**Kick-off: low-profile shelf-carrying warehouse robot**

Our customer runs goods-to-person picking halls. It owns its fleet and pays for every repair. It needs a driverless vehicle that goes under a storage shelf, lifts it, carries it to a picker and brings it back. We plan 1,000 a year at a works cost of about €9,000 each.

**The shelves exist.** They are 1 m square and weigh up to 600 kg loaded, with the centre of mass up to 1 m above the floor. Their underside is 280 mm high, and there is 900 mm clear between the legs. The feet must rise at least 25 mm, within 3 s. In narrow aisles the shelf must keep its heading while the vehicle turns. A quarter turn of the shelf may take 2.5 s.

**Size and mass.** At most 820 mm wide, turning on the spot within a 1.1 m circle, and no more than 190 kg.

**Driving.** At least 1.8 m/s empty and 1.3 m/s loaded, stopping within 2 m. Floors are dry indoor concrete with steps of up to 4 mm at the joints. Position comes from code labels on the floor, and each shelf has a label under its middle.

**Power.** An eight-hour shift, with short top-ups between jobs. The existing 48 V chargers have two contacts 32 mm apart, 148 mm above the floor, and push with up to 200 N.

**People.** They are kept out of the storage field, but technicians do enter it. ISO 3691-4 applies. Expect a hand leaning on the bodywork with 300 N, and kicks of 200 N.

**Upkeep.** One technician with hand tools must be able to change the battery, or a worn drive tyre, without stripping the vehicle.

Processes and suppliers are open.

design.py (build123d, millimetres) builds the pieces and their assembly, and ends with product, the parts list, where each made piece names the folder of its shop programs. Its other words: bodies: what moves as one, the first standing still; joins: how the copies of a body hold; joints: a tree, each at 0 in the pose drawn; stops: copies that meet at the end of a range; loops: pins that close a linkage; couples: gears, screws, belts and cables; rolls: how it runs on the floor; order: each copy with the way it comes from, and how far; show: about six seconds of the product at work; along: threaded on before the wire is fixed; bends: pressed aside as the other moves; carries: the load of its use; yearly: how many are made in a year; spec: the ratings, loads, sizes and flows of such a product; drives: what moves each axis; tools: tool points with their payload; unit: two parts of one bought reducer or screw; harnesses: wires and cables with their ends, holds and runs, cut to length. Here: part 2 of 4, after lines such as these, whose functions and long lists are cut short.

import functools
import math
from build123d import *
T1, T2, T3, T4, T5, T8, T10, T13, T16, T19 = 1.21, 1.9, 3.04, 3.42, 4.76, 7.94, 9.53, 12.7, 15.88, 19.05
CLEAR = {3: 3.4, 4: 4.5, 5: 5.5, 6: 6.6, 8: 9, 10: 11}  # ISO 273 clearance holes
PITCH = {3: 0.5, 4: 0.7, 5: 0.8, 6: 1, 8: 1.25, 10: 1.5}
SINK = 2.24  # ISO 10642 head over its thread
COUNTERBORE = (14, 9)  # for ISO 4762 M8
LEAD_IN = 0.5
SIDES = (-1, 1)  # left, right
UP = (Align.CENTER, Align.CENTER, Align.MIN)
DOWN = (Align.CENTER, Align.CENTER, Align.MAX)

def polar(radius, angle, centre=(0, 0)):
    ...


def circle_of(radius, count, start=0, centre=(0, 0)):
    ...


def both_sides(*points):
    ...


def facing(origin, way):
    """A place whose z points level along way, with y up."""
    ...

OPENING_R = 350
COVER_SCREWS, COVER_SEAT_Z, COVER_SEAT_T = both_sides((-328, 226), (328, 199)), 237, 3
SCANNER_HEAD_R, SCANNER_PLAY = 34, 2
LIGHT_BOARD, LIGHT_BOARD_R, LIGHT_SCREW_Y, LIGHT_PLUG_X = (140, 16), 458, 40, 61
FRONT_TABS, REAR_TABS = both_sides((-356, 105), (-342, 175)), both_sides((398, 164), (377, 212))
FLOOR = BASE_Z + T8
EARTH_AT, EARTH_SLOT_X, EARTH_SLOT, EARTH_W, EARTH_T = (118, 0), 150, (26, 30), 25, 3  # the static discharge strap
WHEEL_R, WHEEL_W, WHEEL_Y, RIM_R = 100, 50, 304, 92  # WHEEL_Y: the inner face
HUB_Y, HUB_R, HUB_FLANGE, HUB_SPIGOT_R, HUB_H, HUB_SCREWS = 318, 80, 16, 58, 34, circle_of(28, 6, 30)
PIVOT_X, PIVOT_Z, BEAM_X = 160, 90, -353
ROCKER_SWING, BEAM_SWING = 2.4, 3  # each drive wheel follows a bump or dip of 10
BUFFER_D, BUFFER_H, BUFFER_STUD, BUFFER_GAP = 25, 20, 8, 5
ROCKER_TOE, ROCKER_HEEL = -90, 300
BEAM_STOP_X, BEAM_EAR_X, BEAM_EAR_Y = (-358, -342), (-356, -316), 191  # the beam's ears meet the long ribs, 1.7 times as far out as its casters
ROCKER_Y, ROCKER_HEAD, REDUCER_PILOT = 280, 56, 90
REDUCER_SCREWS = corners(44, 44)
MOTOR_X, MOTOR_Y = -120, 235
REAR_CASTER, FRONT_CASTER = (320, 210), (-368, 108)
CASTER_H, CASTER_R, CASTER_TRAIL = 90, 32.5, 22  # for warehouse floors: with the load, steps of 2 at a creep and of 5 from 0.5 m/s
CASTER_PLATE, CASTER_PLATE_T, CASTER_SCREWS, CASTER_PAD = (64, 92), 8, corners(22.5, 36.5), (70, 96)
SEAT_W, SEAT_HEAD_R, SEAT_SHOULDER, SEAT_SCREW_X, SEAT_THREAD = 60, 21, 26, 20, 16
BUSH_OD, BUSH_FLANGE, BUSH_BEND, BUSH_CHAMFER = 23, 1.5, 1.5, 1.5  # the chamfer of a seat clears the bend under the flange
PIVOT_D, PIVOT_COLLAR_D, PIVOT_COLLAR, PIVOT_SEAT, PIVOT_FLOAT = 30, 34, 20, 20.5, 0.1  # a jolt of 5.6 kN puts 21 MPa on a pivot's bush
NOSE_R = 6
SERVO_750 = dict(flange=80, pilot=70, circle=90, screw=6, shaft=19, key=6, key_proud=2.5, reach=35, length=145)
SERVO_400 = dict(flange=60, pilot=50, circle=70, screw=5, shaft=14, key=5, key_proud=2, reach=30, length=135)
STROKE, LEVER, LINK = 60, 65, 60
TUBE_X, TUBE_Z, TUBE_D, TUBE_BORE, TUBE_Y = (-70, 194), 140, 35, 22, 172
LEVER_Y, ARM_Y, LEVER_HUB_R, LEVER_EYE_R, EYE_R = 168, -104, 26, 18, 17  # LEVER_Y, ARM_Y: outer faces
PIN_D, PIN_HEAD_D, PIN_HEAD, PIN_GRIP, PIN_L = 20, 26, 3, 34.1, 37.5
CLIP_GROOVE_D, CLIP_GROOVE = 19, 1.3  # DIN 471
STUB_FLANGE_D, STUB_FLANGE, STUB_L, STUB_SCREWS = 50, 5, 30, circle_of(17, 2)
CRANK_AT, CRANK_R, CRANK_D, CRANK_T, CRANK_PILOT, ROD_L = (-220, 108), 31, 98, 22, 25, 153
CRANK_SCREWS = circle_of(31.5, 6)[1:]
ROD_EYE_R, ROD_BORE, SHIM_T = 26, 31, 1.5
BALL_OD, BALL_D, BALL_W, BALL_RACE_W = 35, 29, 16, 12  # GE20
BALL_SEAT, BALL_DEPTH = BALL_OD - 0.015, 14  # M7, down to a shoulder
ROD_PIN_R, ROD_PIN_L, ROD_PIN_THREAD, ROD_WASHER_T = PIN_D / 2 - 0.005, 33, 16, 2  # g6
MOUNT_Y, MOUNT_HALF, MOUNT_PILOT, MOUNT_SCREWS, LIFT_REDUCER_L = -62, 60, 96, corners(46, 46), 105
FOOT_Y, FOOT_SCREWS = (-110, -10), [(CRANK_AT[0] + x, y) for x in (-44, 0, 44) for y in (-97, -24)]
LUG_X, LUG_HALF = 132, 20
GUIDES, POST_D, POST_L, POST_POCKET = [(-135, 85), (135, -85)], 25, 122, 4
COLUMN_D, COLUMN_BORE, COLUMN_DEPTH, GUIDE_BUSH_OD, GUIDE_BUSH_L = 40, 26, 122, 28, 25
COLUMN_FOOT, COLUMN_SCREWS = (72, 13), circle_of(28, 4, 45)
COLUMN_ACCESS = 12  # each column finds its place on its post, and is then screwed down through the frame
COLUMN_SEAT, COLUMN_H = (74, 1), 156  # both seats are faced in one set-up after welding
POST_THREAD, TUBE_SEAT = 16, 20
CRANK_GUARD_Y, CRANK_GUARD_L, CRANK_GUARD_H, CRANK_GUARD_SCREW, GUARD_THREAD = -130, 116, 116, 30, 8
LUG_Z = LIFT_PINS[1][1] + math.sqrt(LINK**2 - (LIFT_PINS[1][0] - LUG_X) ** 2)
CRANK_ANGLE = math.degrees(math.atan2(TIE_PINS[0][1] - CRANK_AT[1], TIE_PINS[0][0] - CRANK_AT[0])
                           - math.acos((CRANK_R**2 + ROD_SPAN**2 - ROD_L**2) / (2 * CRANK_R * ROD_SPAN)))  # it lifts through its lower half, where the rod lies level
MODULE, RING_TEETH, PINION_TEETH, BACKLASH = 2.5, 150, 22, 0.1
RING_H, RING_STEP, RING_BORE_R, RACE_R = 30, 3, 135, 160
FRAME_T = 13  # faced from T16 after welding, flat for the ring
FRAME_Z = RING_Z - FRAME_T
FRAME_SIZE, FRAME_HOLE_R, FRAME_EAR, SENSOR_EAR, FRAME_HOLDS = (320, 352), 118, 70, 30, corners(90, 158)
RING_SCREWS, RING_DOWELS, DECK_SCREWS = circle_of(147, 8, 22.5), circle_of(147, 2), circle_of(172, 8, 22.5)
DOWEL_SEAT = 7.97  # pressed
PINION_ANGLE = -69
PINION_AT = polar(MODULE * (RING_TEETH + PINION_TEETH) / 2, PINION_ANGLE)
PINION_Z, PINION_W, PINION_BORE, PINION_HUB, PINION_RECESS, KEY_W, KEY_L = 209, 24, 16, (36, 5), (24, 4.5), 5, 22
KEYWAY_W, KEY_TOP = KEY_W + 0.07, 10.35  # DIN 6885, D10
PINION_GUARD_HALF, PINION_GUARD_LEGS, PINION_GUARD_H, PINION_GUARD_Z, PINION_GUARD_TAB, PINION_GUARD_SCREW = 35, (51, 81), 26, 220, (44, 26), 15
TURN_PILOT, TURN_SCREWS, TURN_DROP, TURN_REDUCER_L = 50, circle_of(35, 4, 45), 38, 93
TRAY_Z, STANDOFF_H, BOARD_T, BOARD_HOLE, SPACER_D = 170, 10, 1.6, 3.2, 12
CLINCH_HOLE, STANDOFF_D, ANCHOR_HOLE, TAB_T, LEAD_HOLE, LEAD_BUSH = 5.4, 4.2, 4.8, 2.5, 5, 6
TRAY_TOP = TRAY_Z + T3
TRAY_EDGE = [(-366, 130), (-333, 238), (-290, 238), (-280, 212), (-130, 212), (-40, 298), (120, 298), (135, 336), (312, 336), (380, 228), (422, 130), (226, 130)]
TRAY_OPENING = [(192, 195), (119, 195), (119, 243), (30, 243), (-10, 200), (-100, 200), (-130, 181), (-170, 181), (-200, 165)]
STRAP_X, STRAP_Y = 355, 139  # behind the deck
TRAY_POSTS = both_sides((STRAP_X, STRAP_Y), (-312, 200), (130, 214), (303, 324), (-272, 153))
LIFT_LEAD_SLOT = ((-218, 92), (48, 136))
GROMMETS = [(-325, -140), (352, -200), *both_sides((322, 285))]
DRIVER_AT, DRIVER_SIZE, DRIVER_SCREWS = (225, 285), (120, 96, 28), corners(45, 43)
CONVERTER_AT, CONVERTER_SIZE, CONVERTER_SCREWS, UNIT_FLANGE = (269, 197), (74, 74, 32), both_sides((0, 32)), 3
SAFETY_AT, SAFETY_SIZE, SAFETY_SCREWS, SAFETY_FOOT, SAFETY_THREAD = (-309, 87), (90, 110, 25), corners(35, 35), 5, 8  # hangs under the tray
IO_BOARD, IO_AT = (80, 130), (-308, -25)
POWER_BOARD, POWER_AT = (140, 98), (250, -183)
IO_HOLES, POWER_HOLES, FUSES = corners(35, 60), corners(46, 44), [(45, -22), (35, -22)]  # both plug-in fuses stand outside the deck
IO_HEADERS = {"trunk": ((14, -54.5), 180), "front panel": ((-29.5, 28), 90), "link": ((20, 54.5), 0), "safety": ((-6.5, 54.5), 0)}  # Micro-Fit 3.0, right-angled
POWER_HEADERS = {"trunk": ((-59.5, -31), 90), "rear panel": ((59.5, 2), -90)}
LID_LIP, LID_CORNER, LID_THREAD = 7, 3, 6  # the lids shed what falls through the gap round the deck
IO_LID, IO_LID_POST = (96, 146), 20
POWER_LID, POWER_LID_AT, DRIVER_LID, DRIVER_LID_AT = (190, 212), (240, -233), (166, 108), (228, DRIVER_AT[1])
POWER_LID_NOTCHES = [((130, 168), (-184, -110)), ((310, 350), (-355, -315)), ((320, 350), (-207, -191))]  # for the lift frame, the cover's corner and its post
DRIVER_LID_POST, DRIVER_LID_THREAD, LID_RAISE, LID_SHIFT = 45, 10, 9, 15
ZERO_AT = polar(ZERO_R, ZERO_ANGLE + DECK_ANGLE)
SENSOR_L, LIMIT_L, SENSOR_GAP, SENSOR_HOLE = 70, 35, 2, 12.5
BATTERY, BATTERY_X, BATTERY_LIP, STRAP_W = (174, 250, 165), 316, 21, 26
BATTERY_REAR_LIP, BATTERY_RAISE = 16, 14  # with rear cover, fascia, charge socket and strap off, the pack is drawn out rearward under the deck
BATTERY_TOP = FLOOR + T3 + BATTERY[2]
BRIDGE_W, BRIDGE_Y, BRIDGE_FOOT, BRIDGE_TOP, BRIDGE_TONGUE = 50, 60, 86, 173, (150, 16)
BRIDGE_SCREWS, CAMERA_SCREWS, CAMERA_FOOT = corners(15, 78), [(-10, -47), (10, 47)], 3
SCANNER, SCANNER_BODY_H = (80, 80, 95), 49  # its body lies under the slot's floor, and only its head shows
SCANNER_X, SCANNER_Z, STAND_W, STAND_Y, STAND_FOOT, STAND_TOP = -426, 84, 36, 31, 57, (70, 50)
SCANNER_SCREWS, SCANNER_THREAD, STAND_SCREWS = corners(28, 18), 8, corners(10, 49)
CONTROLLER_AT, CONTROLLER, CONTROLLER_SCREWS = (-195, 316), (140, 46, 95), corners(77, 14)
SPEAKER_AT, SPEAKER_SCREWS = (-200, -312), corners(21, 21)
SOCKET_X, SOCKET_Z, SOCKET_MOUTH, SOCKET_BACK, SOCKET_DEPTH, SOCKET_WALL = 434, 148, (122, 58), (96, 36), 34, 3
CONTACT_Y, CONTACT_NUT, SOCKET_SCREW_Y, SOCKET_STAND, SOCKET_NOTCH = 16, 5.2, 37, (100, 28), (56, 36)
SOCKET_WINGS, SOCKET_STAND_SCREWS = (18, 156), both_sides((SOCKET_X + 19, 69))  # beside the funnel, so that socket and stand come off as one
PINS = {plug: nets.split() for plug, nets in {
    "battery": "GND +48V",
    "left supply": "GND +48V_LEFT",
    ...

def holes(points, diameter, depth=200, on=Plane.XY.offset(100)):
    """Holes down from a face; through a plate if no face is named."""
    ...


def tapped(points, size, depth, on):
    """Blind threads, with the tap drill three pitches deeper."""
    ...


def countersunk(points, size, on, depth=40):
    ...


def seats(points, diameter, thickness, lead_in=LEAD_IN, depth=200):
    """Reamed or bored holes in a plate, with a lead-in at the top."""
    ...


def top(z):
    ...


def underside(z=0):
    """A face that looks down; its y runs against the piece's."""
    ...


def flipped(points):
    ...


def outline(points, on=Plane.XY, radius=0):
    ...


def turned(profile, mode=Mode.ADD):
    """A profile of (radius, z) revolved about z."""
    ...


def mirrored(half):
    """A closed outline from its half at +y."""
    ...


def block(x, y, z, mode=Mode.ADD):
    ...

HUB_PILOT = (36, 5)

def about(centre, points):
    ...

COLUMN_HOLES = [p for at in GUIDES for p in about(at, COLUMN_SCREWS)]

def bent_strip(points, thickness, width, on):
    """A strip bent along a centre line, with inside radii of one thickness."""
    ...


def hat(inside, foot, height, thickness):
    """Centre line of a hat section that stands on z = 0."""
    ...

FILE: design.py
def make_earth_strap():
    """Hangs through the base and trails on the floor."""
    drop, high = EARTH_SLOT_X - EARTH_SLOT[0] / 2 + EARTH_T + 1, FLOOR + EARTH_T / 2
    with BuildPart() as part:
        bent_strip([(EARTH_AT[0] - 12, high), (drop, high), (drop, EARTH_T / 2), (drop + 18, EARTH_T / 2)], EARTH_T, EARTH_W, Plane.XZ)
        holes([EARTH_AT], CLEAR[6])
    return part.part


BATTERY_PLAY, BATTERY_CORNER = 0.5, 14


def battery_tray_line(axis):
    half = BATTERY[axis] / 2 + BATTERY_PLAY + T3 / 2
    return [(-half, BATTERY_LIP), (-half, T3 / 2), (half, T3 / 2), (half, BATTERY_LIP if axis else BATTERY_REAR_LIP)]


def make_battery_tray():
    with BuildPart() as part:
        bent_strip(battery_tray_line(0), T3, BATTERY[1] - 2 * BATTERY_CORNER, Plane.XZ)
        bent_strip(battery_tray_line(1), T3, BATTERY[0] - 2 * BATTERY_CORNER, Plane.YZ)
    return part.part


# ---------------------------------------------------------------- suspension

def nose_z(reach, swing):
    """The underside of a nose whose rounded corner meets the base at the end of the swing."""
    swing = math.radians(swing)
    return PIVOT_Z + (FLOOR + NOSE_R - PIVOT_Z + (reach - NOSE_R) * math.sin(swing)) / math.cos(swing) - NOSE_R


def make_rocker():
    head, heel, tail, toe = ROCKER_HEAD, ROCKER_HEEL, REAR_CASTER[0] + 15, FLOOR + BUFFER_H + BUFFER_GAP
    front, rear = nose_z(PIVOT_X + head, ROCKER_SWING), nose_z(heel - PIVOT_X, ROCKER_SWING)
    with BuildPart() as part:
        extrude(outline([(-head, front), (head, front), (72, 62), (heel - 24, 62), (heel - 24, rear), (heel, rear), (heel, 72), (tail, 82), (tail, 111),
                         (PIVOT_X + 30, 122), (110, 122), (head, WHEEL_R + head), (-head, WHEEL_R + head),
                         (-head, toe + 22), (ROCKER_TOE, toe + 14), (ROCKER_TOE, toe), (-head, toe)], radius=NOSE_R), T19)
        holes([(0, WHEEL_R)], REDUCER_PILOT)
        holes([(PIVOT_X, PIVOT_Z)], PIVOT_D)
        holes(about((0, WHEEL_R), REDUCER_SCREWS), 8)
    return part.part


def make_rocker_pad():
    reach, x, y = ROCKER_Y - REAR_CASTER[1], CASTER_PAD[0] / 2, CASTER_PAD[1] / 2
    with BuildPart() as part:
        extrude(outline([(-x, -y), (x, -y), (x, y), (8, reach), (-60, reach), (-60, 50), (-x, 20)], radius=4), T13)
        holes(CASTER_SCREWS, 8)
    return part.part


def make_caster_beam():
    hub, seat, end = 27, CASTER_H + T13, FRONT_CASTER[1] + 48
    half = [(hub - 8, PIVOT_Z - hub), (58, seat), (end, seat), (end, seat + 14), (hub, 128)]
    with BuildPart() as part:
        extrude(outline([*half, *((-y, z) for y, z in reversed(half))], radius=NOSE_R), T19)
        seats([(0, PIVOT_Z)], PIVOT_D, T19)
    return part.part


BEAM_CASTER_SCREWS = [(y, x) for x, y in CASTER_SCREWS]


def make_beam_pad():
    """Carries a caster with its plate lengthwise; its ear reaches over the buffer and the stop."""
    y, x = (size / 2 for size in CASTER_PAD)
    (front, rear), ear = (at - FRONT_CASTER[0] for at in BEAM_EAR_X), BEAM_EAR_Y - FRONT_CASTER[1]
    with BuildPart() as part:
        extrude(outline([(-x, -y), (rear, -y), (rear, ear), (front, ear), (-6, y), (-x, y)], radius=4), T13)
        holes(BEAM_CASTER_SCREWS, CLEAR[8])
    return part.part


JOURNAL_R, JOURNAL_L, PIVOT_R = PIN_D / 2 - 0.02, 18, PIVOT_D / 2 + 0.025  # f7 in the bushes, pressed in the plate
PIVOT_OUTER = [(JOURNAL_R - 1, PIVOT_SEAT + JOURNAL_L), (JOURNAL_R, PIVOT_SEAT + JOURNAL_L - 1), (JOURNAL_R, PIVOT_SEAT), (PIVOT_R - 0.5, PIVOT_SEAT),
               (PIVOT_R, PIVOT_SEAT - 1.5), (PIVOT_R, 0), (PIVOT_COLLAR_D / 2, 0)]
PIVOT_INNER = [(JOURNAL_R - 1, -PIVOT_COLLAR - JOURNAL_L), (JOURNAL_R, 1 - PIVOT_COLLAR - JOURNAL_L), (JOURNAL_R, -PIVOT_COLLAR), (PIVOT_COLLAR_D / 2, -PIVOT_COLLAR)]


def solid_of(*profile):
    """Closes a profile on the axis."""
    return [(0, profile[0][1]), *profile, (0, profile[-1][1])]


def make_pivot_shaft():
    with BuildPart() as part:
        turned(solid_of(*PIVOT_OUTER, *reversed(PIVOT_INNER)))
    return part.part


SEAT_FOOT = Plane((0, FLOOR - PIVOT_Z, T19 / 2), x_dir=(1, 0, 0), z_dir=(0, -1, 0))  # faced square, so that both bushes of a pivot stand in line


def make_bearing_seat():
    foot = FLOOR - PIVOT_Z
    flank = [(SEAT_W / 2, foot), (SEAT_W / 2, foot + SEAT_SHOULDER), polar(SEAT_HEAD_R, 15)]
    with BuildPart() as part:
        with BuildSketch():
            Circle(SEAT_HEAD_R)
            Polygon(*flank, *((-x, y) for x, y in reversed(flank)), align=None)
        extrude(amount=T19)
        seats([(0, 0)], BUSH_OD, T19, BUSH_CHAMFER)
        tapped(circle_of(SEAT_SCREW_X, 2), 8, SEAT_THREAD, SEAT_FOOT)
    return part.part


# ---------------------------------------------------------------- lift

BUSH_L = 16.5


def make_torque_tube():
    with BuildPart() as part:
        Cylinder(TUBE_D / 2, 2 * TUBE_Y)
        holes([(0, 0)], TUBE_BORE, 2 * TUBE_Y, top(TUBE_Y))
        for end in (top(TUBE_Y), underside(-TUBE_Y)):
            holes([(0, 0)], BUSH_OD, TUBE_SEAT, end)
            with Locations(end):
                Cone(BUSH_OD / 2, BUSH_OD / 2 + BUSH_CHAMFER, BUSH_CHAMFER, align=DOWN, mode=Mode.SUBTRACT)
    return part.part


def lever(angles):
    """Arms on a hub that is welded to a torque tube."""
    lean = 90 - math.degrees(math.asin((LEVER_HUB_R - LEVER_EYE_R) / LEVER))
    with BuildPart() as part:
        with BuildSketch() as sketch:
            Circle(LEVER_HUB_R)
            for angle in angles:
                eye = polar(LEVER, angle)
                add(outline([polar(LEVER_HUB_R, angle - lean), polar(LEVER_EYE_R, angle - lean, eye), polar(LEVER_EYE_R, angle + lean, eye), polar(LEVER_HUB_R, angle + lean)]))
                with Locations(eye):
                    Circle(LEVER_EYE_R)
            if len(angles) > 1:
                fillet(sketch.vertices().sort_by_distance(polar(LEVER / 2, sum(angles) / 2))[0], 16)
        extrude(amount=T16)
        holes([(0, 0)], TUBE_D + 0.3)
        seats([polar(LEVER, angle) for angle in angles], PIN_D, T16)
    return part.part


def make_bell_crank():
    return lever((180, 270))


def eye_flank(radius):
    """Where the set screw of a slip pin goes in."""
    return Plane((radius, 0, T16 / 2), x_dir=(0, 1, 0), z_dir=(1, 0, 0))


LUG_FLANK, SET_SCREW_L = eye_flank(LUG_HALF), 8


def make_drive_arm():
    return lever((270,))


def two_eyes(length, eye, waist):
    with BuildSketch() as sketch:
        with Locations((0, 0), (length, 0)):
            Circle(eye)
        Rectangle(length, waist, align=(Align.MIN, Align.CENTER))
        fillet([v for v in sketch.vertices() if abs(abs(v.Y) - waist / 2) < 0.01], 10)
    return sketch.sketch


def make_lift_link():
    with BuildPart() as part:
        extrude(two_eyes(LINK, EYE_R, 24), T16)
        seats([(0, 0), (LINK, 0)], BUSH_OD, T16, BUSH_CHAMFER)
    return part.part


TIE_L, TIE_WAIST = TUBE_X[1] - TUBE_X[0], 12  # the waist clears the rear links at the crank's dead centre


def make_tie_rod():
    with BuildPart() as part:
        extrude(two_eyes(TIE_L, EYE_R, TIE_WAIST), T16)
        seats([(0, 0), (TIE_L, 0)], BUSH_OD, T16, BUSH_CHAMFER)
    return part.part


def make_connecting_rod():
    with BuildPart() as part:
        extrude(two_eyes(ROD_L, ROD_EYE_R, 20), T16)
        holes([(0, 0), (ROD_L, 0)], ROD_BORE)
        seats([(0, 0), (ROD_L, 0)], BALL_SEAT, T16, depth=BALL_DEPTH)
    return part.part


PRESS_R, RUN_R = PIN_D / 2 + 0.02, PIN_D / 2 - 0.02  # pressed in the lever, f7 in the bush
PIN_PROFILE = [(RUN_R - 0.5, PIN_L), (RUN_R, PIN_L - 1), (RUN_R, T16), (PRESS_R, T16 - 0.2), (PRESS_R, 0), (PIN_HEAD_D / 2, 0), (PIN_HEAD_D / 2, -PIN_HEAD)]
SLIP_PIN_PROFILE = [*PIN_PROFILE[:2], (RUN_R, 0), *PIN_PROFILE[-2:]]


def grooved_pin(profile):
    with BuildPart() as part:
        turned(solid_of(*profile))
        turned([(CLIP_GROOVE_D / 2, PIN_GRIP), (PIN_D, PIN_GRIP), (PIN_D, PIN_GRIP + CLIP_GROOVE), (CLIP_GROOVE_D / 2, PIN_GRIP + CLIP_GROOVE)], Mode.SUBTRACT)
    return part.part


def make_link_pin():
    return grooved_pin(PIN_PROFILE)


def make_slip_pin():
    """Goes in and out by hand, so that the lift frame comes off without a press."""
    return grooved_pin(SLIP_PIN_PROFILE)


ROD_PIN_PROFILE = [(ROD_PIN_R - 0.5, ROD_PIN_L), (ROD_PIN_R, ROD_PIN_L - 1), (ROD_PIN_R, T16), *PIN_PROFILE[3:]]


def make_rod_pin():
    """Pressed into its lever, which holds it while the end screw clamps lever, shim and the spherical bearing's ball together."""
    with BuildPart() as part:
        turned(solid_of(*ROD_PIN_PROFILE))
        tapped([(0, 0)], 8, ROD_PIN_THREAD, top(ROD_PIN_L))
    return part.part


STUB_PROFILE = [(RUN_R - 1, -STUB_L), (RUN_R, 1 - STUB_L), (RUN_R, 0), (STUB_FLANGE_D / 2, 0), (STUB_FLANGE_D / 2, STUB_FLANGE)]


def make_stub_shaft():
    with BuildPart() as part:
        turned(solid_of(*STUB_PROFILE))
        countersunk(STUB_SCREWS, 5, top(STUB_FLANGE))
    return part.part


def make_crank():
    with BuildPart() as part:
        Cylinder(CRANK_D / 2, CRANK_T, align=UP)
        holes([(0, 0)], CRANK_PILOT)
        holes(CRANK_SCREWS, CLEAR[8])
        holes(CRANK_SCREWS, *COUNTERBORE, top(CRANK_T))
        holes([(CRANK_R, 0)], PIN_D)
        holes([(CRANK_R, 0)], PIN_HEAD_D + 1, CRANK_T - T16, underside())
    return part.part


MOUNT_EDGE = Plane((-MOUNT_HALF, 0, T16 / 2), x_dir=(0, 1, 0), z_dir=(-1, 0, 0))


def make_lift_mount():
    with BuildPart() as part:
        block((-MOUNT_HALF, MOUNT_HALF), (FLOOR + T13 - CRANK_AT[1], MOUNT_HALF), (0, T16))
        fillet(part.edges().filter_by(Axis.Z).group_by(Axis.Y)[-1], 10)
        holes([(0, 0)], MOUNT_PILOT)
        holes(MOUNT_SCREWS, 10)
        tapped(circle_of(CRANK_GUARD_SCREW, 2), 4, GUARD_THREAD, MOUNT_EDGE)
    return part.part


CRANK_GUARD_LINE = [(-T2 / 2, CRANK_GUARD_L), (-T2 / 2, T2 / 2), (MOUNT_Y - CRANK_GUARD_Y, T2 / 2)]
CRANK_GUARD_HOLES = both_sides((MOUNT_Y - T16 / 2 - CRANK_GUARD_Y, CRANK_GUARD_SCREW))


def make_crank_guard():
    with BuildPart() as part:
        bent_strip(CRANK_GUARD_LINE, T2, CRANK_GUARD_H, Plane.XZ)
        holes(CRANK_GUARD_HOLES, CLEAR[4])
    return part.part


def make_mount_foot():
    with BuildPart() as part:
        block((CRANK_AT[0] - MOUNT_HALF, CRANK_AT[0] + MOUNT_HALF), FOOT_Y, (0, T13))
        fillet(part.edges().filter_by(Axis.Z), 6)
        holes(FOOT_SCREWS, 8)
    return part.part


EAR_EDGE = Plane((PINION_AT[0], PINION_AT[1] - FRAME_EAR / 2, FRAME_T / 2), x_dir=(1, 0, 0), z_dir=(0, -1, 0))
ACCESS_HOLES = [(x, y) for x, y in COLUMN_HOLES if abs(x) < GUIDES[1][0]]


def make_lift_frame():
    with BuildPart() as part:
        with BuildSketch() as sketch:
            Rectangle(*FRAME_SIZE)
            with Locations(PINION_AT):
                Rectangle(FRAME_EAR, FRAME_EAR)
            with Locations((ZERO_AT[0], ZERO_AT[1] + SENSOR_EAR / 2)):
                Rectangle(SENSOR_EAR, 2 * SENSOR_EAR, align=(Align.CENTER, Align.MAX))
            fillet(sketch.vertices(), 8)
            with Locations(*((x + math.copysign(COLUMN_ACCESS / 2, x), y) for x, y in COLUMN_HOLES if (x, y) not in ACCESS_HOLES)):
                SlotCenterToCenter(COLUMN_ACCESS, COLUMN_ACCESS, mode=Mode.SUBTRACT)
        extrude(amount=FRAME_T)
        holes(ACCESS_HOLES, COLUMN_ACCESS)
        holes([ZERO_AT], SENSOR_HOLE)
        holes([(0, 0)], 2 * FRAME_HOLE_R)
        holes([PINION_AT], TURN_PILOT)
        holes(FRAME_HOLDS, CLEAR[8])  # holds the plate on the mill and in the welding jig
        holes(RING_SCREWS, 8)
        holes(RING_DOWELS, DOWEL_SEAT)
        holes(flipped(GUIDES), POST_D, POST_POCKET, underside())
        countersunk(GUIDES, 8, top(FRAME_T))
        countersunk(about(PINION_AT, TURN_SCREWS), 6, top(FRAME_T))
        tapped(circle_of(PINION_GUARD_SCREW, 2), 4, GUARD_THREAD, EAR_EDGE)
    return part.part


def make_frame_lug():
    with BuildPart() as part:
        with BuildSketch():
            Circle(LUG_HALF)
            Rectangle(2 * LUG_HALF, LUG_HALF, align=(Align.CENTER, Align.MIN), mode=Mode.SUBTRACT)
            Rectangle(2 * LUG_HALF, FRAME_Z - LUG_Z, align=(Align.CENTER, Align.MIN))
        extrude(amount=T16)
        seats([(0, 0)], PIN_D, T16)
        holes([(0, 0)], 6, LUG_HALF, LUG_FLANK)
    return part.part


POST_R = POST_D / 2 - 0.02  # f7


def make_guide_post():
    with BuildPart() as part:
        Cylinder(POST_R, POST_L, align=DOWN)
        chamfer(part.edges().filter_by(GeomType.CIRCLE), 1)
        tapped([(0, 0)], 8, POST_THREAD, top(0))
    return part.part


COLUMN_PROFILE = [(COLUMN_D / 2, COLUMN_H), (COLUMN_D / 2, COLUMN_FOOT[1] + 2), (COLUMN_D / 2 + 2, COLUMN_FOOT[1]), (COLUMN_FOOT[0] / 2, COLUMN_FOOT[1]), (COLUMN_FOOT[0] / 2, 0)]


def make_guide_column():
    """Holds two bushes; its top stays 2 under the frame at the crank's dead centre."""
    with BuildPart() as part:
        turned(solid_of(*COLUMN_PROFILE))
        holes([(0, 0)], COLUMN_BORE, COLUMN_DEPTH, top(COLUMN_H))
        holes([(0, 0)], GUIDE_BUSH_OD, 2 * GUIDE_BUSH_L + 1, top(COLUMN_H))
        with Locations(top(COLUMN_H)):
            Cone(GUIDE_BUSH_OD / 2, GUIDE_BUSH_OD / 2 + LEAD_IN, LEAD_IN, align=DOWN, mode=Mode.SUBTRACT)
        holes(COLUMN_SCREWS, CLEAR[6])
    return part.part


# ---------------------------------------------------------------- turntable

def gear(teeth):
    """Involute teeth of 20 degrees, one on +x."""
    pitch, pressure = MODULE * teeth / 2, math.radians(20)
    base, root, tip = pitch * math.cos(pressure), pitch - 1.25 * MODULE, pitch + MODULE

    def half(radius):
        roll = math.acos(min(base / radius, 1))
        return math.degrees((math.pi * MODULE / 2 - BACKLASH) / (2 * pitch) + math.tan(pressure) - pressure - math.tan(roll) + roll)
    start, step = max(base, root), 360 / teeth
    flank = [start, (start + tip) / 2, tip]
    edges = []
    for k in range(teeth):
        at = k * step
        for s in SIDES:
            edges.append(Edge.make_three_point_arc(*(polar(r, at + s * half(r)) for r in flank)))
            if start > root:
                edges.append(Edge.make_line(polar(root, at + s * half(root)), polar(start, at + s * half(root))))
        edges.append(Edge.make_three_point_arc(*(polar(tip, at + s * half(tip)) for s in (-1, 0, 1))))
        edges.append(Edge.make_line(polar(root, at + half(root)), polar(root, at + step - half(root))))
    return Face(Wire(edges))


def make_pinion():
    with BuildPart() as part:
        extrude(gear(PINION_TEETH), PINION_W, dir=(0, 0, 1))
        Cylinder(PINION_HUB[0] / 2, PINION_HUB[1], align=DOWN)
        holes([(0, 0)], PINION_BORE)
        holes([(0, 0)], *PINION_RECESS, top(PINION_W))
        block((0, KEY_TOP), (-KEYWAY_W / 2, KEYWAY_W / 2), (-PINION_HUB[1], PINION_W), Mode.SUBTRACT)
    return part.part


PINION_GUARD_LINE = [(-PINION_GUARD_HALF, PINION_GUARD_LEGS[0]), (-PINION_GUARD_HALF, T2 / 2), (PINION_GUARD_HALF, T2 / 2), (PINION_GUARD_HALF, PINION_GUARD_LEGS[1])]
PINION_GUARD_HOLES = circle_of(PINION_GUARD_SCREW, 2, 0, (0, PINION_GUARD_Z - FRAME_Z - FRAME_T / 2))


def make_pinion_guard():
    """Wraps the pinion up to the ring's teeth; its tab, along y, hangs down."""
    with BuildPart() as part:
        bent_strip(PINION_GUARD_LINE, T2, PINION_GUARD_H, Plane.XZ)
        Box(*PINION_GUARD_TAB, T2, align=(Align.CENTER, Align.MIN, Align.MIN))
        holes(PINION_GUARD_HOLES, CLEAR[4])
    return part.part


def race(play):
    return [(RACE_R + play, 0), (RACE_R + play, 11), (RACE_R + 4 + play, 15), (RACE_R + play, 19)]


def make_slewing_inner_ring():
    height = RING_H - RING_STEP
    with BuildPart() as part:
        turned([(RING_BORE_R, 0), *race(0), (RACE_R, height), (RING_BORE_R, height)])
        holes(RING_SCREWS, CLEAR[8])
        holes(RING_SCREWS, *COUNTERBORE, top(height))
        holes(RING_DOWELS, 8.04)
    return part.part


def make_slewing_gear_ring():
    with BuildPart() as part:
        extrude(top(RING_STEP) * gear(RING_TEETH), RING_H - RING_STEP, dir=(0, 0, 1))
        turned(solid_of(*race(0.08), (RACE_R + 0.08, RING_H)), Mode.SUBTRACT)
        holes(DECK_SCREWS, 8)
    return part.part


# ---------------------------------------------------------------- carriers of the electrics

DRIVER_HOLES = [p for centre in both_sides(DRIVER_AT) for p in about(centre, DRIVER_SCREWS)]
LID_POSTS = [at for at in DRIVER_HOLES if math.hypot(*at) > OPENING_R]
TRAY_NUTS = DRIVER_HOLES + about(CONVERTER_AT, CONVERTER_SCREWS) + FRONT_TABS + REAR_TABS
TRAY_STANDOFFS = about(IO_AT, IO_HOLES) + about(POWER_AT, POWER_HOLES)


def make_electronics_tray():
    with BuildPart() as part:
        with BuildSketch():
            add(outline(mirrored(TRAY_EDGE), radius=10))
            add(outline(mirrored(TRAY_OPENING), radius=4), mode=Mode.SUBTRACT)
            with Locations(LIFT_LEAD_SLOT[0]):
                RectangleRounded(*LIFT_LEAD_SLOT[1], 4, mode=Mode.SUBTRACT)
        extrude(amount=T3, dir=(0, 0, 1))
        holes(TRAY_POSTS + COVER_SCREWS, CLEAR[6])
        holes(about(SAFETY_AT, SAFETY_SCREWS), CLEAR[4])
        holes(TRAY_NUTS, CLINCH_HOLE)
        holes(TRAY_STANDOFFS, STANDOFF_D)
        holes(GROMMETS, 20)
        holes([tuple(place.position)[:2] for place in TIE_MOUNTS["Tie anchor"]], ANCHOR_HOLE)
    return part.part


def spacer(length):
    with BuildPart() as part:
        Cylinder(SPACER_D / 2, length, align=UP)
        chamfer(part.edges().filter_by(GeomType.CIRCLE), LEAD_IN)
        for end in (top(length), underside()):
            tapped([(0, 0)], 6, POST_THREAD, end)
    return part.part


def make_tray_post():
    return spacer(TRAY_Z - FLOOR)


def make_cover_post():
    return spacer(COVER_SEAT_Z - TRAY_TOP)


STRAP_LINE = hat(BATTERY[1] / 2 + 1, STRAP_Y + 10, BATTERY_TOP + T2 - TRAY_TOP, T2)
STRAP_HOLES = both_sides((0, STRAP_Y))
BRIDGE_LINE = hat(BRIDGE_Y, BRIDGE_FOOT, BRIDGE_TOP - FLOOR, T3)
STAND_LINE = hat(STAND_Y, STAND_FOOT, SCANNER_Z - FLOOR, T3)
SOCKET_FACE = Plane((0, 0, SOCKET_Z - FLOOR), x_dir=(0, 1, 0), z_dir=(1, 0, 0))
SOCKET_LINE = [(-T5 / 2, SOCKET_Z + 14 - FLOOR), (-T5 / 2, T5 / 2), (SOCKET_STAND[1], T5 / 2)]


def make_battery_strap():
    with BuildPart() as part:
        bent_strip(STRAP_LINE, T2, STRAP_W, Plane.YZ)
        holes(STRAP_HOLES, CLEAR[6])
    return part.part


def make_camera_bridge():
    height = BRIDGE_TOP - FLOOR
    with BuildPart() as part:
        bent_strip(BRIDGE_LINE, T3, BRIDGE_W, Plane.YZ)
        block((-BRIDGE_TONGUE[0], 0), (-BRIDGE_TONGUE[1] / 2, BRIDGE_TONGUE[1] / 2), (height - T3, height))  # the cameras' cables are tied to this tongue
        holes(BRIDGE_SCREWS, CLEAR[4])
        holes(CAMERA_SCREWS + flipped(CAMERA_SCREWS), 3, T3, top(height))
    return part.part


def make_scanner_stand():
    with BuildPart() as part:
        bent_strip(STAND_LINE, T3, STAND_W, Plane.YZ)
        with Locations(top(SCANNER_Z - FLOOR)):
            Box(*STAND_TOP, T3, align=DOWN)
        holes(STAND_SCREWS + SCANNER_SCREWS, CLEAR[4])
    return part.part


def make_socket_stand():
    with BuildPart() as part:
        bent_strip(SOCKET_LINE, T5, SOCKET_STAND[0], Plane.XZ)
        with Locations((SOCKET_STAND[1] - SOCKET_WINGS[0] / 2, 0)):
            Box(*SOCKET_WINGS, T5, align=UP)
        holes(about((-SOCKET_X, 0), SOCKET_STAND_SCREWS), CLEAR[6])
        holes(circle_of(SOCKET_SCREW_Y, 2), 4, T5, SOCKET_FACE)
        with BuildSketch(SOCKET_FACE):
            RectangleRounded(*SOCKET_NOTCH, 3)
        extrude(amount=-T5, mode=Mode.SUBTRACT)
    return part.part


def funnel(inset):
    with BuildPart() as part:
        for size, z in ((SOCKET_BACK, inset), (SOCKET_MOUTH, SOCKET_DEPTH)):
            with BuildSketch(top(z)):
                RectangleRounded(size[0] - 2 * inset, size[1] - 2 * inset, 7 - inset)
        loft(ruled=True)
    return part.part


def make_charge_funnel():
    with BuildPart() as part:
        add(funnel(0))
        add(funnel(SOCKET_WALL), mode=Mode.SUBTRACT)
        holes(circle_of(CONTACT_Y, 2), CLEAR[6])
        holes(circle_of(SOCKET_SCREW_Y, 2), CLEAR[4])
    return part.part


CONTACT_PROFILE = [(2.3, -16), (3, -15.3), (3, 0), (8, 0), (8, 11), (7, 12)]


def make_charge_contact():
    with BuildPart() as part:
        turned(solid_of(*CONTACT_PROFILE))
    return part.part


def header_pegs(headers):
    """Where the pegs of Micro-Fit 3.0 headers go."""
    return [tuple((Pos(*at) * Rot(0, 0, angle) * Pos(s * max(0, 0.75 * len(PINS[plug]) - 3.64), 5.82)).position)[:2]
            for plug, (at, angle) in headers.items() for s in SIDES]


def board(size, points, *pegs):
    with BuildPart() as part:
        Box(*size, BOARD_T, align=UP)
        holes(points, BOARD_HOLE)
        for places, diameter in pegs:
            holes(set(places), diameter)
    return part.part


def make_power_board():
    return board(POWER_BOARD, POWER_HOLES, (header_pegs(POWER_HEADERS), 3), (FUSES, 2.4))


def make_io_board():
    return board(IO_BOARD, IO_HOLES, (header_pegs(IO_HEADERS), 3))


def make_light_board():
    return board(LIGHT_BOARD, circle_of(LIGHT_SCREW_Y, 2))


def lid_line(length, thickness):
    half = (length - thickness) / 2
    return [(-half, -LID_LIP), (-half, thickness / 2), (half, thickness / 2), (half, -LID_LIP)]


def seen_from(centre, points):
    return [(x - centre[0], y - centre[1]) for x, y in points]

POWER_LID_HOLES, DRIVER_LID_HOLES = seen_from(POWER_LID_AT, LID_POSTS[:3]), seen_from(DRIVER_LID_AT, LID_POSTS[3:])


def power_lid_notches():
    with BuildSketch() as sketch:
        for x, y in POWER_LID_NOTCHES:
            with Locations(*seen_from(POWER_LID_AT, [(sum(x) / 2, sum(y) / 2)])):
                RectangleRounded(x[1] - x[0], y[1] - y[0], 4)
    return sketch.sketch


def lid(size, thickness, points, screw_size):
    with BuildPart() as part:
        bent_strip(lid_line(size[0], thickness), thickness, size[1] - 2 * (LID_CORNER + thickness), Plane.XZ)
        bent_strip(lid_line(size[1], thickness), thickness, size[0] - 2 * (LID_CORNER + thickness), Plane.YZ)
        holes(points, CLEAR[screw_size])
    return part.part


def make_power_lid():
    with BuildPart() as part:
        add(lid(POWER_LID, T2, POWER_LID_HOLES, 4))
        extrude(power_lid_notches(), LID_LIP + 1, both=True, mode=Mode.SUBTRACT)
    return part.part


def make_driver_lid():
    return lid(DRIVER_LID, T2, DRIVER_LID_HOLES, 4)


def make_io_lid():
    return lid(IO_LID, T1, IO_HOLES, 3)


# ---------------------------------------------------------------- bought drives

SERVO_FLANGE, SERVO_GLAND, INPUT_WALL, INPUT_SCREW_Z = 10, (36, 14, 24), 5.5, 10


def servo_screws(servo):
    return circle_of(servo["circle"] / 2, 4, 45)


def servo_case(servo):
    """Flange, stator, brake and encoder cap behind z = 0."""
    size, length = servo["flange"], servo["length"]
    with BuildPart() as part:
        for z0, z1, less in ((0, SERVO_FLANGE, 0), (SERVO_FLANGE, length - 60, 2), (length - 60, length - 24, 0), (length - 24, length, 4)):
            with BuildSketch(top(-z1)):
                RectangleRounded(size - less, size - less, 5)
                if z0:
                    with Locations(*circle_of(servo["circle"] / 2 + 6, 4, 45)):
                        RectangleRounded(22, 22, 6, mode=Mode.SUBTRACT)
            extrude(amount=z1 - z0)
        Cylinder(servo["pilot"] / 2 - 0.02, 3, align=UP)
        if servo is SERVO_750:
            block((-SERVO_GLAND[0] / 2, SERVO_GLAND[0] / 2), (0, size / 2 + SERVO_GLAND[1]), (9 - length, 9 + SERVO_GLAND[2] - length))
        holes(servo_screws(servo), CLEAR[servo["screw"]])
        holes([(0, 0)], servo["shaft"] + 0.1, length - 20, top(3))
    return part.part


def servo_shaft(servo):
    with BuildPart() as part:
        with Locations(top(servo["reach"])):
            Cylinder(servo["shaft"] / 2, servo["reach"] + servo["length"] - 23.1, align=DOWN)
        chamfer(part.edges().sort_by(Axis.Z)[-1], LEAD_IN)
        block((0, servo["shaft"] / 2 + servo["key_proud"]), (-servo["key"] / 2, servo["key"] / 2), (8, servo["reach"] - 3))  # its key
    return part.part


def make_servo_750_case():
    return servo_case(SERVO_750)


def make_servo_750_shaft():
    return servo_shaft(SERVO_750)


def make_servo_400_case():
    return servo_case(SERVO_400)


def make_servo_400_shaft():
    return servo_shaft(SERVO_400)


def motor_adapter(servo, face, stage, length):
    """A reducer's planetary stage and the flange that takes its servo."""
    with Locations(face):
        Cylinder(stage / 2, length, align=DOWN)
        Box(servo["flange"], servo["flange"], 15, align=DOWN)
    holes([(0, 0)], servo["pilot"], 4, face)
    holes([(0, 0)], servo["shaft"] + 2 * INPUT_WALL + 0.1, length, face)
    with Locations(face.offset(-INPUT_SCREW_Z)):
        Cylinder(3, servo["flange"], rotation=(90, 0, 0), mode=Mode.SUBTRACT)  # lets a key reach the hub's set screw
    holes(servo_screws(servo), servo["screw"], 14, face)


def input_screw(servo):
    return Plane((0, servo["shaft"] / 2 + INPUT_WALL, INPUT_SCREW_Z), z_dir=(0, 1, 0))


def reducer_input(servo, length):
    """The sun shaft with its keyed hub, in front of the motor's face."""
    with BuildPart() as part:
        with Locations(top(5)):
            Cylinder(servo["shaft"] / 2 + INPUT_WALL, length - 5, align=UP)
        holes([(0, 0)], servo["shaft"], servo["reach"] + 1, underside())
        holes([(0, 0)], 5, INPUT_WALL + 2, input_screw(servo))
        block((0, servo["shaft"] / 2 + servo["key_proud"] + 0.3), (-servo["key"] / 2, servo["key"] / 2), (0, servo["reach"]), Mode.SUBTRACT)
    return part.part


WHEEL_MOTOR_FACE = Plane((MOTOR_X, 0, MOTOR_Y - ROCKER_Y), x_dir=(0, 0, 1), z_dir=(-1, 0, 0))
LIFT_MOTOR_FACE = underside(-LIFT_REDUCER_L)
TURN_MOTOR_FACE = Plane((0, TURN_REDUCER_L, -TURN_DROP), x_dir=(1, 0, 0), z_dir=(0, 1, 0))
WHEEL_OUTPUT, LIFT_OUTPUT = HUB_Y - ROCKER_Y, MOUNT_Y - ARM_Y - CRANK_T
TURN_SHOULDER = PINION_Z - PINION_HUB[1] - FRAME_Z
TURN_END = PINION_Z + PINION_W - PINION_RECESS[1] - 0.5 - FRAME_Z
KEY_SEAT = Plane((PINION_BORE / 2 - 3, 0, (TURN_SHOULDER + TURN_END) / 2), x_dir=(0, 0, 1), z_dir=(1, 0, 0))


def make_wheel_reducer_case():
    with BuildPart() as part:
        with BuildSketch():
            RectangleRounded(106, 106, 8)
        extrude(amount=-10)
        turned(solid_of((REDUCER_PILOT / 2 - 1, 26), (REDUCER_PILOT / 2 - 0.02, 25), (REDUCER_PILOT / 2 - 0.02, 0), (43, 0), (43, -82), (39, -86)))
        motor_adapter(SERVO_750, WHEEL_MOTOR_FACE, 68, -MOTOR_X)
        holes(REDUCER_SCREWS, CLEAR[8], 10, top(0))
        holes([(0, 0)], 40.1, 96, top(26))
    return part.part


def make_wheel_reducer_input():
    return reducer_input(SERVO_750, -MOTOR_X - 20.5)


def make_wheel_reducer_output():
    pilot, face = HUB_PILOT[0] / 2 - 0.02, WHEEL_OUTPUT
    with BuildPart() as part:
        turned(solid_of((pilot, face + HUB_PILOT[1]), (pilot, face), (38, face), (38, 26.2), (20, 26.2), (20, -69.8)))
        holes(HUB_SCREWS, 8, 11, top(face))
    return part.part


def make_lift_reducer_case():
    with BuildPart() as part:
        with BuildSketch():
            RectangleRounded(114, 114, 8)
        extrude(amount=-10)
        turned(solid_of((MOUNT_PILOT / 2 - 1, 7), (MOUNT_PILOT / 2 - 0.02, 6), (MOUNT_PILOT / 2 - 0.02, 0), (53, 0), (53, -66), (49, -70)))
        motor_adapter(SERVO_750, LIFT_MOTOR_FACE, 78, 65)
        holes(MOUNT_SCREWS, CLEAR[10])
        holes([(0, 0)], 55.1, 47, top(7))
    return part.part


def make_lift_reducer_input():
    return reducer_input(SERVO_750, 64.7)


def make_lift_reducer_output():
    pilot, face = CRANK_PILOT / 2 - 0.02, LIFT_OUTPUT
    with BuildPart() as part:
        turned(solid_of((pilot - 0.5, face + 5), (pilot, face + 4.5), (pilot, face), (42, face), (42, 7.2), (27.5, 7.2), (27.5, -39.8)))
        holes(CRANK_SCREWS, 8, 12.8, top(face))
    return part.part


def make_turn_reducer_case():
    with BuildPart() as part:
        with BuildSketch():
            RectangleRounded(62, 62, 3)
        extrude(amount=-70)
        turned(solid_of((TURN_PILOT / 2 - 1, 10), (TURN_PILOT / 2 - 0.02, 9), (TURN_PILOT / 2 - 0.02, 0)))
        motor_adapter(SERVO_400, TURN_MOTOR_FACE, 56, TURN_REDUCER_L)
        holes(TURN_SCREWS, 6, 14, top(0))
        holes([(0, 0)], 20.1, 70, top(10))
    return part.part


def make_turn_reducer_input():
    return reducer_input(SERVO_400, TURN_REDUCER_L - 10.5)


def make_key():
    with BuildPart() as part:
        with BuildSketch():
            SlotOverall(KEY_L, KEY_W)
        extrude(amount=KEY_W)
        chamfer(part.faces().sort_by(Axis.Z)[0].edges() + part.faces().sort_by(Axis.Z)[-1].edges(), 0.3)
    return part.part


def make_turn_reducer_output():
    shaft = PINION_BORE / 2 - 0.01
    with BuildPart() as part:
        turned(solid_of((shaft - 0.5, TURN_END), (shaft, TURN_END - 0.5), (shaft, TURN_SHOULDER), (10, TURN_SHOULDER), (10, -59.8)))
        with BuildSketch(KEY_SEAT):
            SlotOverall(KEY_L, KEY_W)
        extrude(amount=KEY_W, mode=Mode.SUBTRACT)
        holes([(0, 0)], 5, 14, top(TURN_END))
    return part.part


def make_buffer():
    with BuildPart() as part:
        Cylinder(BUFFER_D / 2, BUFFER_H, align=UP)
        fillet(part.edges().sort_by(Axis.Z)[-1], 2)
        Cylinder(3, BUFFER_STUD, align=DOWN)
    return part.part


def make_caster_plate():
    with BuildPart() as part:
        with BuildSketch(top(CASTER_H)):
            RectangleRounded(*CASTER_PLATE, 6)
        extrude(amount=-CASTER_PLATE_T)
        turned([(10.05, CASTER_H), (31, CASTER_H), (31, CASTER_H - 16), (10.05, CASTER_H - 16)])
        holes([(0, 0)], 20.1)
        holes(CASTER_SCREWS, CLEAR[8])
    return part.part


def make_caster_fork():
    with BuildPart() as part:
        turned(solid_of((10, CASTER_H - 2), (10, CASTER_H - 16.1), (30, CASTER_H - 16.1), (30, 68)))
        extrude(outline([(-24, 69), (CASTER_TRAIL - 11, CASTER_R - 12), (CASTER_TRAIL + 14, CASTER_R - 12), (26, 69)], Plane.XZ), 6, both=True)
        holes([(CASTER_TRAIL, CASTER_R)], 12.1, 20, Plane.XZ.offset(10))
    return part.part


def make_caster_wheels():
    with BuildPart() as part:
        with Locations((0, 0, -17.3), (0, 0, 17.3)):
            Cylinder(CASTER_R, 22)
        fillet(part.edges().filter_by(GeomType.CIRCLE), 4)
        Cylinder(6, 58)
    return part.part


# ---------------------------------------------------------------- bought electrics

# Mouths for XT60, Mega-Fit, Micro-Fit 3.0 and RJ45 plugs
SOCKETS = dict(supply=(16, 8.8), motor=(19, 13.6), encoder=(10.5, 7.5), link=(7.5, 7.5), control=(13.5, 7.5), sensors=(10.5, 7.5), safety=(37.5, 7.5),
               floor=(14, 13.5), shelf=(14, 13.5))
SOCKET_MOUTH_DEPTH = 2.5
BATTERY_BOX = ((56, 83), (-50, 50), 18)  # the terminal housing on the lid
HANDLE, HANDLE_BAR, HANDLE_Z = (24, 100), (4, 12), 60


def make_battery():
    with BuildPart() as part:
        Box(*BATTERY, align=UP)
        fillet(part.edges(), 4)
        with BuildSketch(top(HANDLE_Z)), Locations((BATTERY[0] / 2, 0)):
            RectangleRounded(2 * HANDLE[0], HANDLE[1], 10)
            offset(amount=-HANDLE_BAR[0], mode=Mode.SUBTRACT)
        extrude(amount=HANDLE_BAR[1])
        block(*BATTERY_BOX[:2], (BATTERY[2], BATTERY[2] + BATTERY_BOX[2]))
        socket(facing((BATTERY_BOX[0][1], 0, BATTERY[2]), (1, 0, 0)), (0, BATTERY_BOX[2] / 2), SOCKETS["supply"])
    return part.part


DRIVER_FRONT, DRIVER_BACK, DRIVER_SOCKET_Z = dict(motor=12, encoder=31), dict(control=-24, sensors=0, supply=24), 15


def socket(on, at, size):
    with Locations(on), Locations(at):
        Box(*size, SOCKET_MOUTH_DEPTH, align=DOWN, mode=Mode.SUBTRACT)


def finned_case(size, screws):
    length, width, height = size
    Box(length, width, UNIT_FLANGE, align=UP)
    Box(length, width - 20, height, align=UP)
    with Locations(top(height)), GridLocations(0, 8, 1, width // 12):
        Box(length - 30, 4, 4, align=DOWN, mode=Mode.SUBTRACT)
    holes(screws, CLEAR[4])


def make_converter():
    with BuildPart() as part:
        finned_case(CONVERTER_SIZE, CONVERTER_SCREWS)
    return part.part


SAFETY_SOCKET = facing((-SAFETY_SIZE[0] / 2, -6, -SAFETY_FOOT - 18), (-1, 0, 0))


def make_safety_controller():
    with BuildPart() as part:
        with Locations(*SAFETY_SCREWS):
            Cylinder(5, SAFETY_FOOT, align=DOWN)
        with BuildSketch(top(-SAFETY_FOOT)):
            RectangleRounded(*SAFETY_SIZE[:2], 4)
        extrude(amount=-SAFETY_SIZE[2])
        holes(SAFETY_SCREWS, 4, SAFETY_THREAD, top(0))
        socket(SAFETY_SOCKET, (0, 0), SOCKETS["safety"])
    return part.part


def make_servo_driver():
    length = DRIVER_SIZE[0]
    with BuildPart() as part:
        finned_case(DRIVER_SIZE, DRIVER_SCREWS)
        for name, y in DRIVER_FRONT.items():
            for s in SIDES:
                socket(facing((-length / 2, 0, 0), (-1, 0, 0)), (s * y, DRIVER_SOCKET_Z), SOCKETS[name])
        for name, y in DRIVER_BACK.items():
            socket(facing((length / 2, 0, 0), (1, 0, 0)), (y, DRIVER_SOCKET_Z), SOCKETS[name])
    return part.part


CONTROLLER_PORTS, AERIALS = dict(link=-58, floor=-36, shelf=-14), (25, 58)


def make_controller():
    length, width, height = CONTROLLER
    with BuildPart() as part:
        Box(length + 26, width, 3, align=UP)
        Box(*CONTROLLER, align=UP)
        with Locations(top(8)), GridLocations(10, width, 13, 2):
            Box(5, 8, height - 16, align=UP, mode=Mode.SUBTRACT)
        holes(CONTROLLER_SCREWS, CLEAR[4])
        holes([(x, 0) for x in AERIALS], 6, 6, top(height))
        for name, x in CONTROLLER_PORTS.items():
            socket(top(height), (x, 0), SOCKETS[name])
    return part.part


def make_aerial():
    with BuildPart() as part:
        turned(solid_of((3, 70), (5, 14), (5, 0), (3, 0), (3, -5)))
    return part.part


def make_camera():
    """Code reader with its lens and ring light."""
    with BuildPart() as part:
        Box(50, 56, 28, align=UP)
        Box(32, 106, CAMERA_FOOT, align=UP)
        turned([(0, 28), (42, 28), (42, 42), (39, 42), (39, 38), (14, 38), (14, 42), (10, 42), (10, 39), (0, 40)])
        with Locations(top(38)), PolarLocations(27, 12):
            Cylinder(2.5, 3, align=UP)
        holes(CAMERA_SCREWS + flipped(CAMERA_SCREWS), CLEAR[3], CAMERA_FOOT, top(CAMERA_FOOT))
    return part.part


def make_scanner():
    head, body, height = SCANNER_HEAD_R, SCANNER_BODY_H, SCANNER[2]
    with BuildPart() as part:
        with BuildSketch():
            RectangleRounded(*SCANNER[:2], 10)
        extrude(amount=body)
        turned(solid_of((head - 2, height), (head, height - 2), (head, height - 8), (head - 6, body + 10), (head, body + 8), (head, body)))
        holes(SCANNER_SCREWS, 4, SCANNER_THREAD, underside())
    return part.part


def make_speaker():
    with BuildPart() as part:
        with BuildSketch():
            RectangleRounded(52, 52, 5)
        extrude(amount=3)
        turned(solid_of((20, 32), (20, 18), (23, 3)))
        Cone(21, 7, 10, align=UP, mode=Mode.SUBTRACT)
        holes(SPEAKER_SCREWS, CLEAR[4])
    return part.part


def proximity_sensor(length):
    with BuildPart() as part:
        Cylinder(6, length, align=DOWN)
        chamfer(part.edges().filter_by(GeomType.CIRCLE), 0.6)
    return part.part


def make_stop_body():
    with BuildPart() as part:
        turned([(0, 4), (9.15, 4), (9.15, 11), (15, 11), (20, 7), (20, 0), (11, 0), (11, -13), (0, -13)])
    return part.part


def make_stop_head():
    with BuildPart() as part:
        turned(solid_of((15, 32), (15, 18), (9, 18), (9, 10)))
        fillet(part.edges().sort_by(Axis.Z)[-1], 6)
    return part.part


def make_stop_contacts():
    with BuildPart() as part:
        block((-14.5, 14.5), (-14.5, 14.5), (-19, -13))
        block((-10, 10), (-19, 19), (-47, -19))
    return part.part


def make_push_button():
    with BuildPart() as part:
        turned(solid_of((5.8, 2.3), (5.8, 1), (6.2, 1), (6.2, 2), (8, 2), (9, 1), (9, 0), (8, 0), (8, -15), (7, -15), (7, -26)))
    return part.part


def make_grommet():
    with BuildPart() as part:
        turned([(7.5, 2), (12.5, 2), (12.5, 0), (10, 0), (10, -T3), (10.9, -T3), (9.5, -T3 - 2.5), (7.5, -T3 - 2.5)])
    return part.part


TIE_MOUNT_H = 4


def make_tie_mount():
    with BuildPart() as part:
        Box(12.5, 12.5, 1, align=UP)
        Box(9, 6, TIE_MOUNT_H, align=UP)
        block((-2.5, 2.5), (-4, 4), (1, TIE_MOUNT_H - 1.2), Mode.SUBTRACT)
    return part.part


def make_tie_anchor():
    """A tie mount on a barbed stem."""
    stem = ANCHOR_HOLE / 2 - 0.1
    with BuildPart() as part:
        add(make_tie_mount())
        turned(solid_of((stem, 0), (stem, -T3 - 0.1), (stem + 0.6, -T3 - 0.1), (stem - 0.8, -T3 - 3)))
        block((-0.7, 0.7), (-4, 4), (-T3 - 3, 0), Mode.SUBTRACT)
    return part.part


# ---------------------------------------------------------------- standard parts

CAP_HEAD = {3: 5.5, 4: 7, 5: 8.5, 6: 10, 8: 13, 10: 16}
BUTTON_HEAD = {4: 7.6, 5: 9.5, 6: 10.5, 8: 14}
HEX_KEY = {3: 2.5, 4: 3, 5: 4, 6: 5, 8: 6, 10: 8}
SMALL_KEY = {3: 2, 4: 2.5, 5: 3, 6: 4, 8: 5}


@functools.cache
def screw(name):
    standard, size = name.split()
    d, length = map(float, size.lstrip("M").split("x"))
    if standard == "ISO4762":
        head, key = [(0.45 * CAP_HEAD[d], d), (CAP_HEAD[d] / 2, 0.9 * d), (CAP_HEAD[d] / 2, 0), (d / 2, 0)], HEX_KEY[d]
    elif standard == "ISO10642":
        head, key = [(SINK * d / 2, 0), (d / 2, (1 - SINK) * d / 2)], SMALL_KEY[d]
    elif standard == "ISO7380":
        head, key = [(0.42 * d, 0.55 * d), (0.45 * BUTTON_HEAD[d], 0.22 * d), (BUTTON_HEAD[d] / 2, 0.08 * d), (BUTTON_HEAD[d] / 2, 0), (d / 2, 0)], SMALL_KEY[d]
    elif standard == "ISO4026":
        head, key = [(d / 2, 0)], d / 2
    else:
        head, key = [(1.8, 2.4), (2.75, 1.4), (2.75, 0), (d / 2, 0)], 2
    with BuildPart() as part:
        turned(solid_of(*head, (d / 2, 0.1 * d - length), (0.4 * d, -length)))
        with BuildSketch(top(head[0][1])):
            RegularPolygon(key / 2, 6, major_radius=False)
        extrude(amount=-0.44 * d, mode=Mode.SUBTRACT)
    return part.part


def nut(thread, flats, height):
    with BuildPart() as part:
        with BuildSketch():
            RegularPolygon(flats / 2, 6, major_radius=False)
            Circle(thread / 2, mode=Mode.SUBTRACT)
        extrude(amount=height)
    return part.part


def sleeve(bore, outside, length):
    with BuildPart() as part:
        Cylinder(outside / 2, length, align=UP)
        holes([(0, 0)], bore)
    return part.part


# Thread, length, length of thread and width across flats
STANDOFFS = {"IO lid post": (3, IO_LID_POST, LID_THREAD, 5.5), "Driver lid post": (4, DRIVER_LID_POST, DRIVER_LID_THREAD, 7)}
UNDERCUT = 1.5  # pitches


def lid_post(size, length, thread, flats):
    undercut = UNDERCUT * PITCH[size]
    with BuildPart() as part:
        Cylinder(0.59 * flats, length, align=UP)
        chamfer(part.edges().filter_by(GeomType.CIRCLE), 0.08 * flats)
        with BuildSketch():
            RegularPolygon(flats / 2, 6, major_radius=False, rotation=30)
        extrude(amount=length, mode=Mode.INTERSECT)
        holes([(0, 0)], size, thread, top(length))
        Cylinder(size / 2 - 0.65 * PITCH[size], undercut, align=DOWN)
        with Locations(top(-undercut)):
            Cylinder(size / 2, thread - undercut, align=DOWN)
        chamfer(part.edges().group_by(Axis.Z)[0], 0.6 * PITCH[size])
    return part.part


def make_clinch_nut():
    with BuildPart() as part:
        turned([(2, 2), (3.95, 2), (3.95, 0), (2.7, 0), (2.7, -0.9), (2, -0.9)])
    return part.part


def make_flanged_bush():
    with BuildPart() as part:
        turned([(PIN_D / 2, BUSH_FLANGE), (15, BUSH_FLANGE), (15, 0), (BUSH_OD / 2, 0), (BUSH_OD / 2, BUSH_FLANGE - BUSH_L), (PIN_D / 2, BUSH_FLANGE - BUSH_L)])
        fillet(part.edges().filter_by(GeomType.CIRCLE).filter_by_position(Axis.Z, -0.1, 0.1).sort_by(SortBy.RADIUS)[0], BUSH_BEND)
    return part.part


def make_spherical_bearing():
    with BuildPart() as part:
        Cylinder(BALL_OD / 2, BALL_RACE_W)
        Sphere(BALL_D / 2 + 0.02, mode=Mode.SUBTRACT)
    return part.part


def make_spherical_bearing_ball():
    with BuildPart() as part:
        Sphere(BALL_D / 2)
        Cylinder(BALL_D, BALL_W, mode=Mode.INTERSECT)
        holes([(0, 0)], PIN_D)
    return part.part


def make_circlip():
    with BuildPart() as part:
        with BuildSketch():
            with Locations((0, 0.5)):
                Circle(CLIP_GROOVE_D / 2 + 2.1)
            with Locations((0, -10)):
                RectangleRounded(11.6, 6, 1)
            Circle(CLIP_GROOVE_D / 2, mode=Mode.SUBTRACT)
            Rectangle(3.6, 20, align=(Align.CENTER, Align.MAX), mode=Mode.SUBTRACT)
        extrude(amount=1.2)
        holes([(-3.8, -10.9), (3.8, -10.9)], 2)
    return part.part


def make_dowel():
    with BuildPart() as part:
        Cylinder(4, 20, align=UP)
        chamfer(part.edges().filter_by(GeomType.CIRCLE), 0.8)
    return part.part


# ---------------------------------------------------------------- places

HERE, HALF_TURN, OVER = Location(), Rot(0, 0, 180), Rot(180, 0, 0)
ABOVE, BELOW, AHEAD, BEHIND, LEFT, RIGHT = (0, 0, 1), (0, 0, -1), (-1, 0, 0), (1, 0, 0), (0, -1, 0), (0, 1, 0)
HANDS = [(1, "left", -1), (2, "right", 1)]


def standing(side, inner, thickness, at=(0, 0), angle=0):
    """A plate drawn in x and z, with its inner face that far out on one side."""
    return Pos(at[0], inner + thickness if side > 0 else -inner, at[1]) * Rot(90, 0, 0) * Rot(0, 0, angle)


def along_y(way, at, y):
    """z points along y; x stays the robot's."""
    return Location(Plane((at[0], y, at[1]), x_dir=(1, 0, 0), z_dir=(0, way, 0)))


def spread(place, points, z=0, turn=HERE):
    return [place * Pos(x, y, z) * turn for x, y in points]


AXLES = [along_y(s, (0, WHEEL_R), 0) for s in SIDES]
WHEEL_REDUCERS = [axle * Pos(0, 0, ROCKER_Y) for axle in AXLES]
LIFT_REDUCER = along_y(-1, CRANK_AT, MOUNT_Y)
CRANK = LIFT_REDUCER * Rot(0, 0, CRANK_ANGLE)
TURN_REDUCER = Pos(*PINION_AT, FRAME_Z)
TURN_SHAFT = TURN_REDUCER * Rot(0, 0, PINION_ANGLE + 180)
BIG_SERVOS = [*(facing((MOTOR_X, s * MOTOR_Y, WHEEL_R), (1, 0, 0)) for s in SIDES), facing((CRANK_AT[0], MOUNT_Y + LIFT_REDUCER_L, CRANK_AT[1]), (0, -1, 0))]
TURN_SERVO = facing((PINION_AT[0], PINION_AT[1] + TURN_REDUCER_L, FRAME_Z - TURN_DROP), (0, -1, 0)) * HALF_TURN
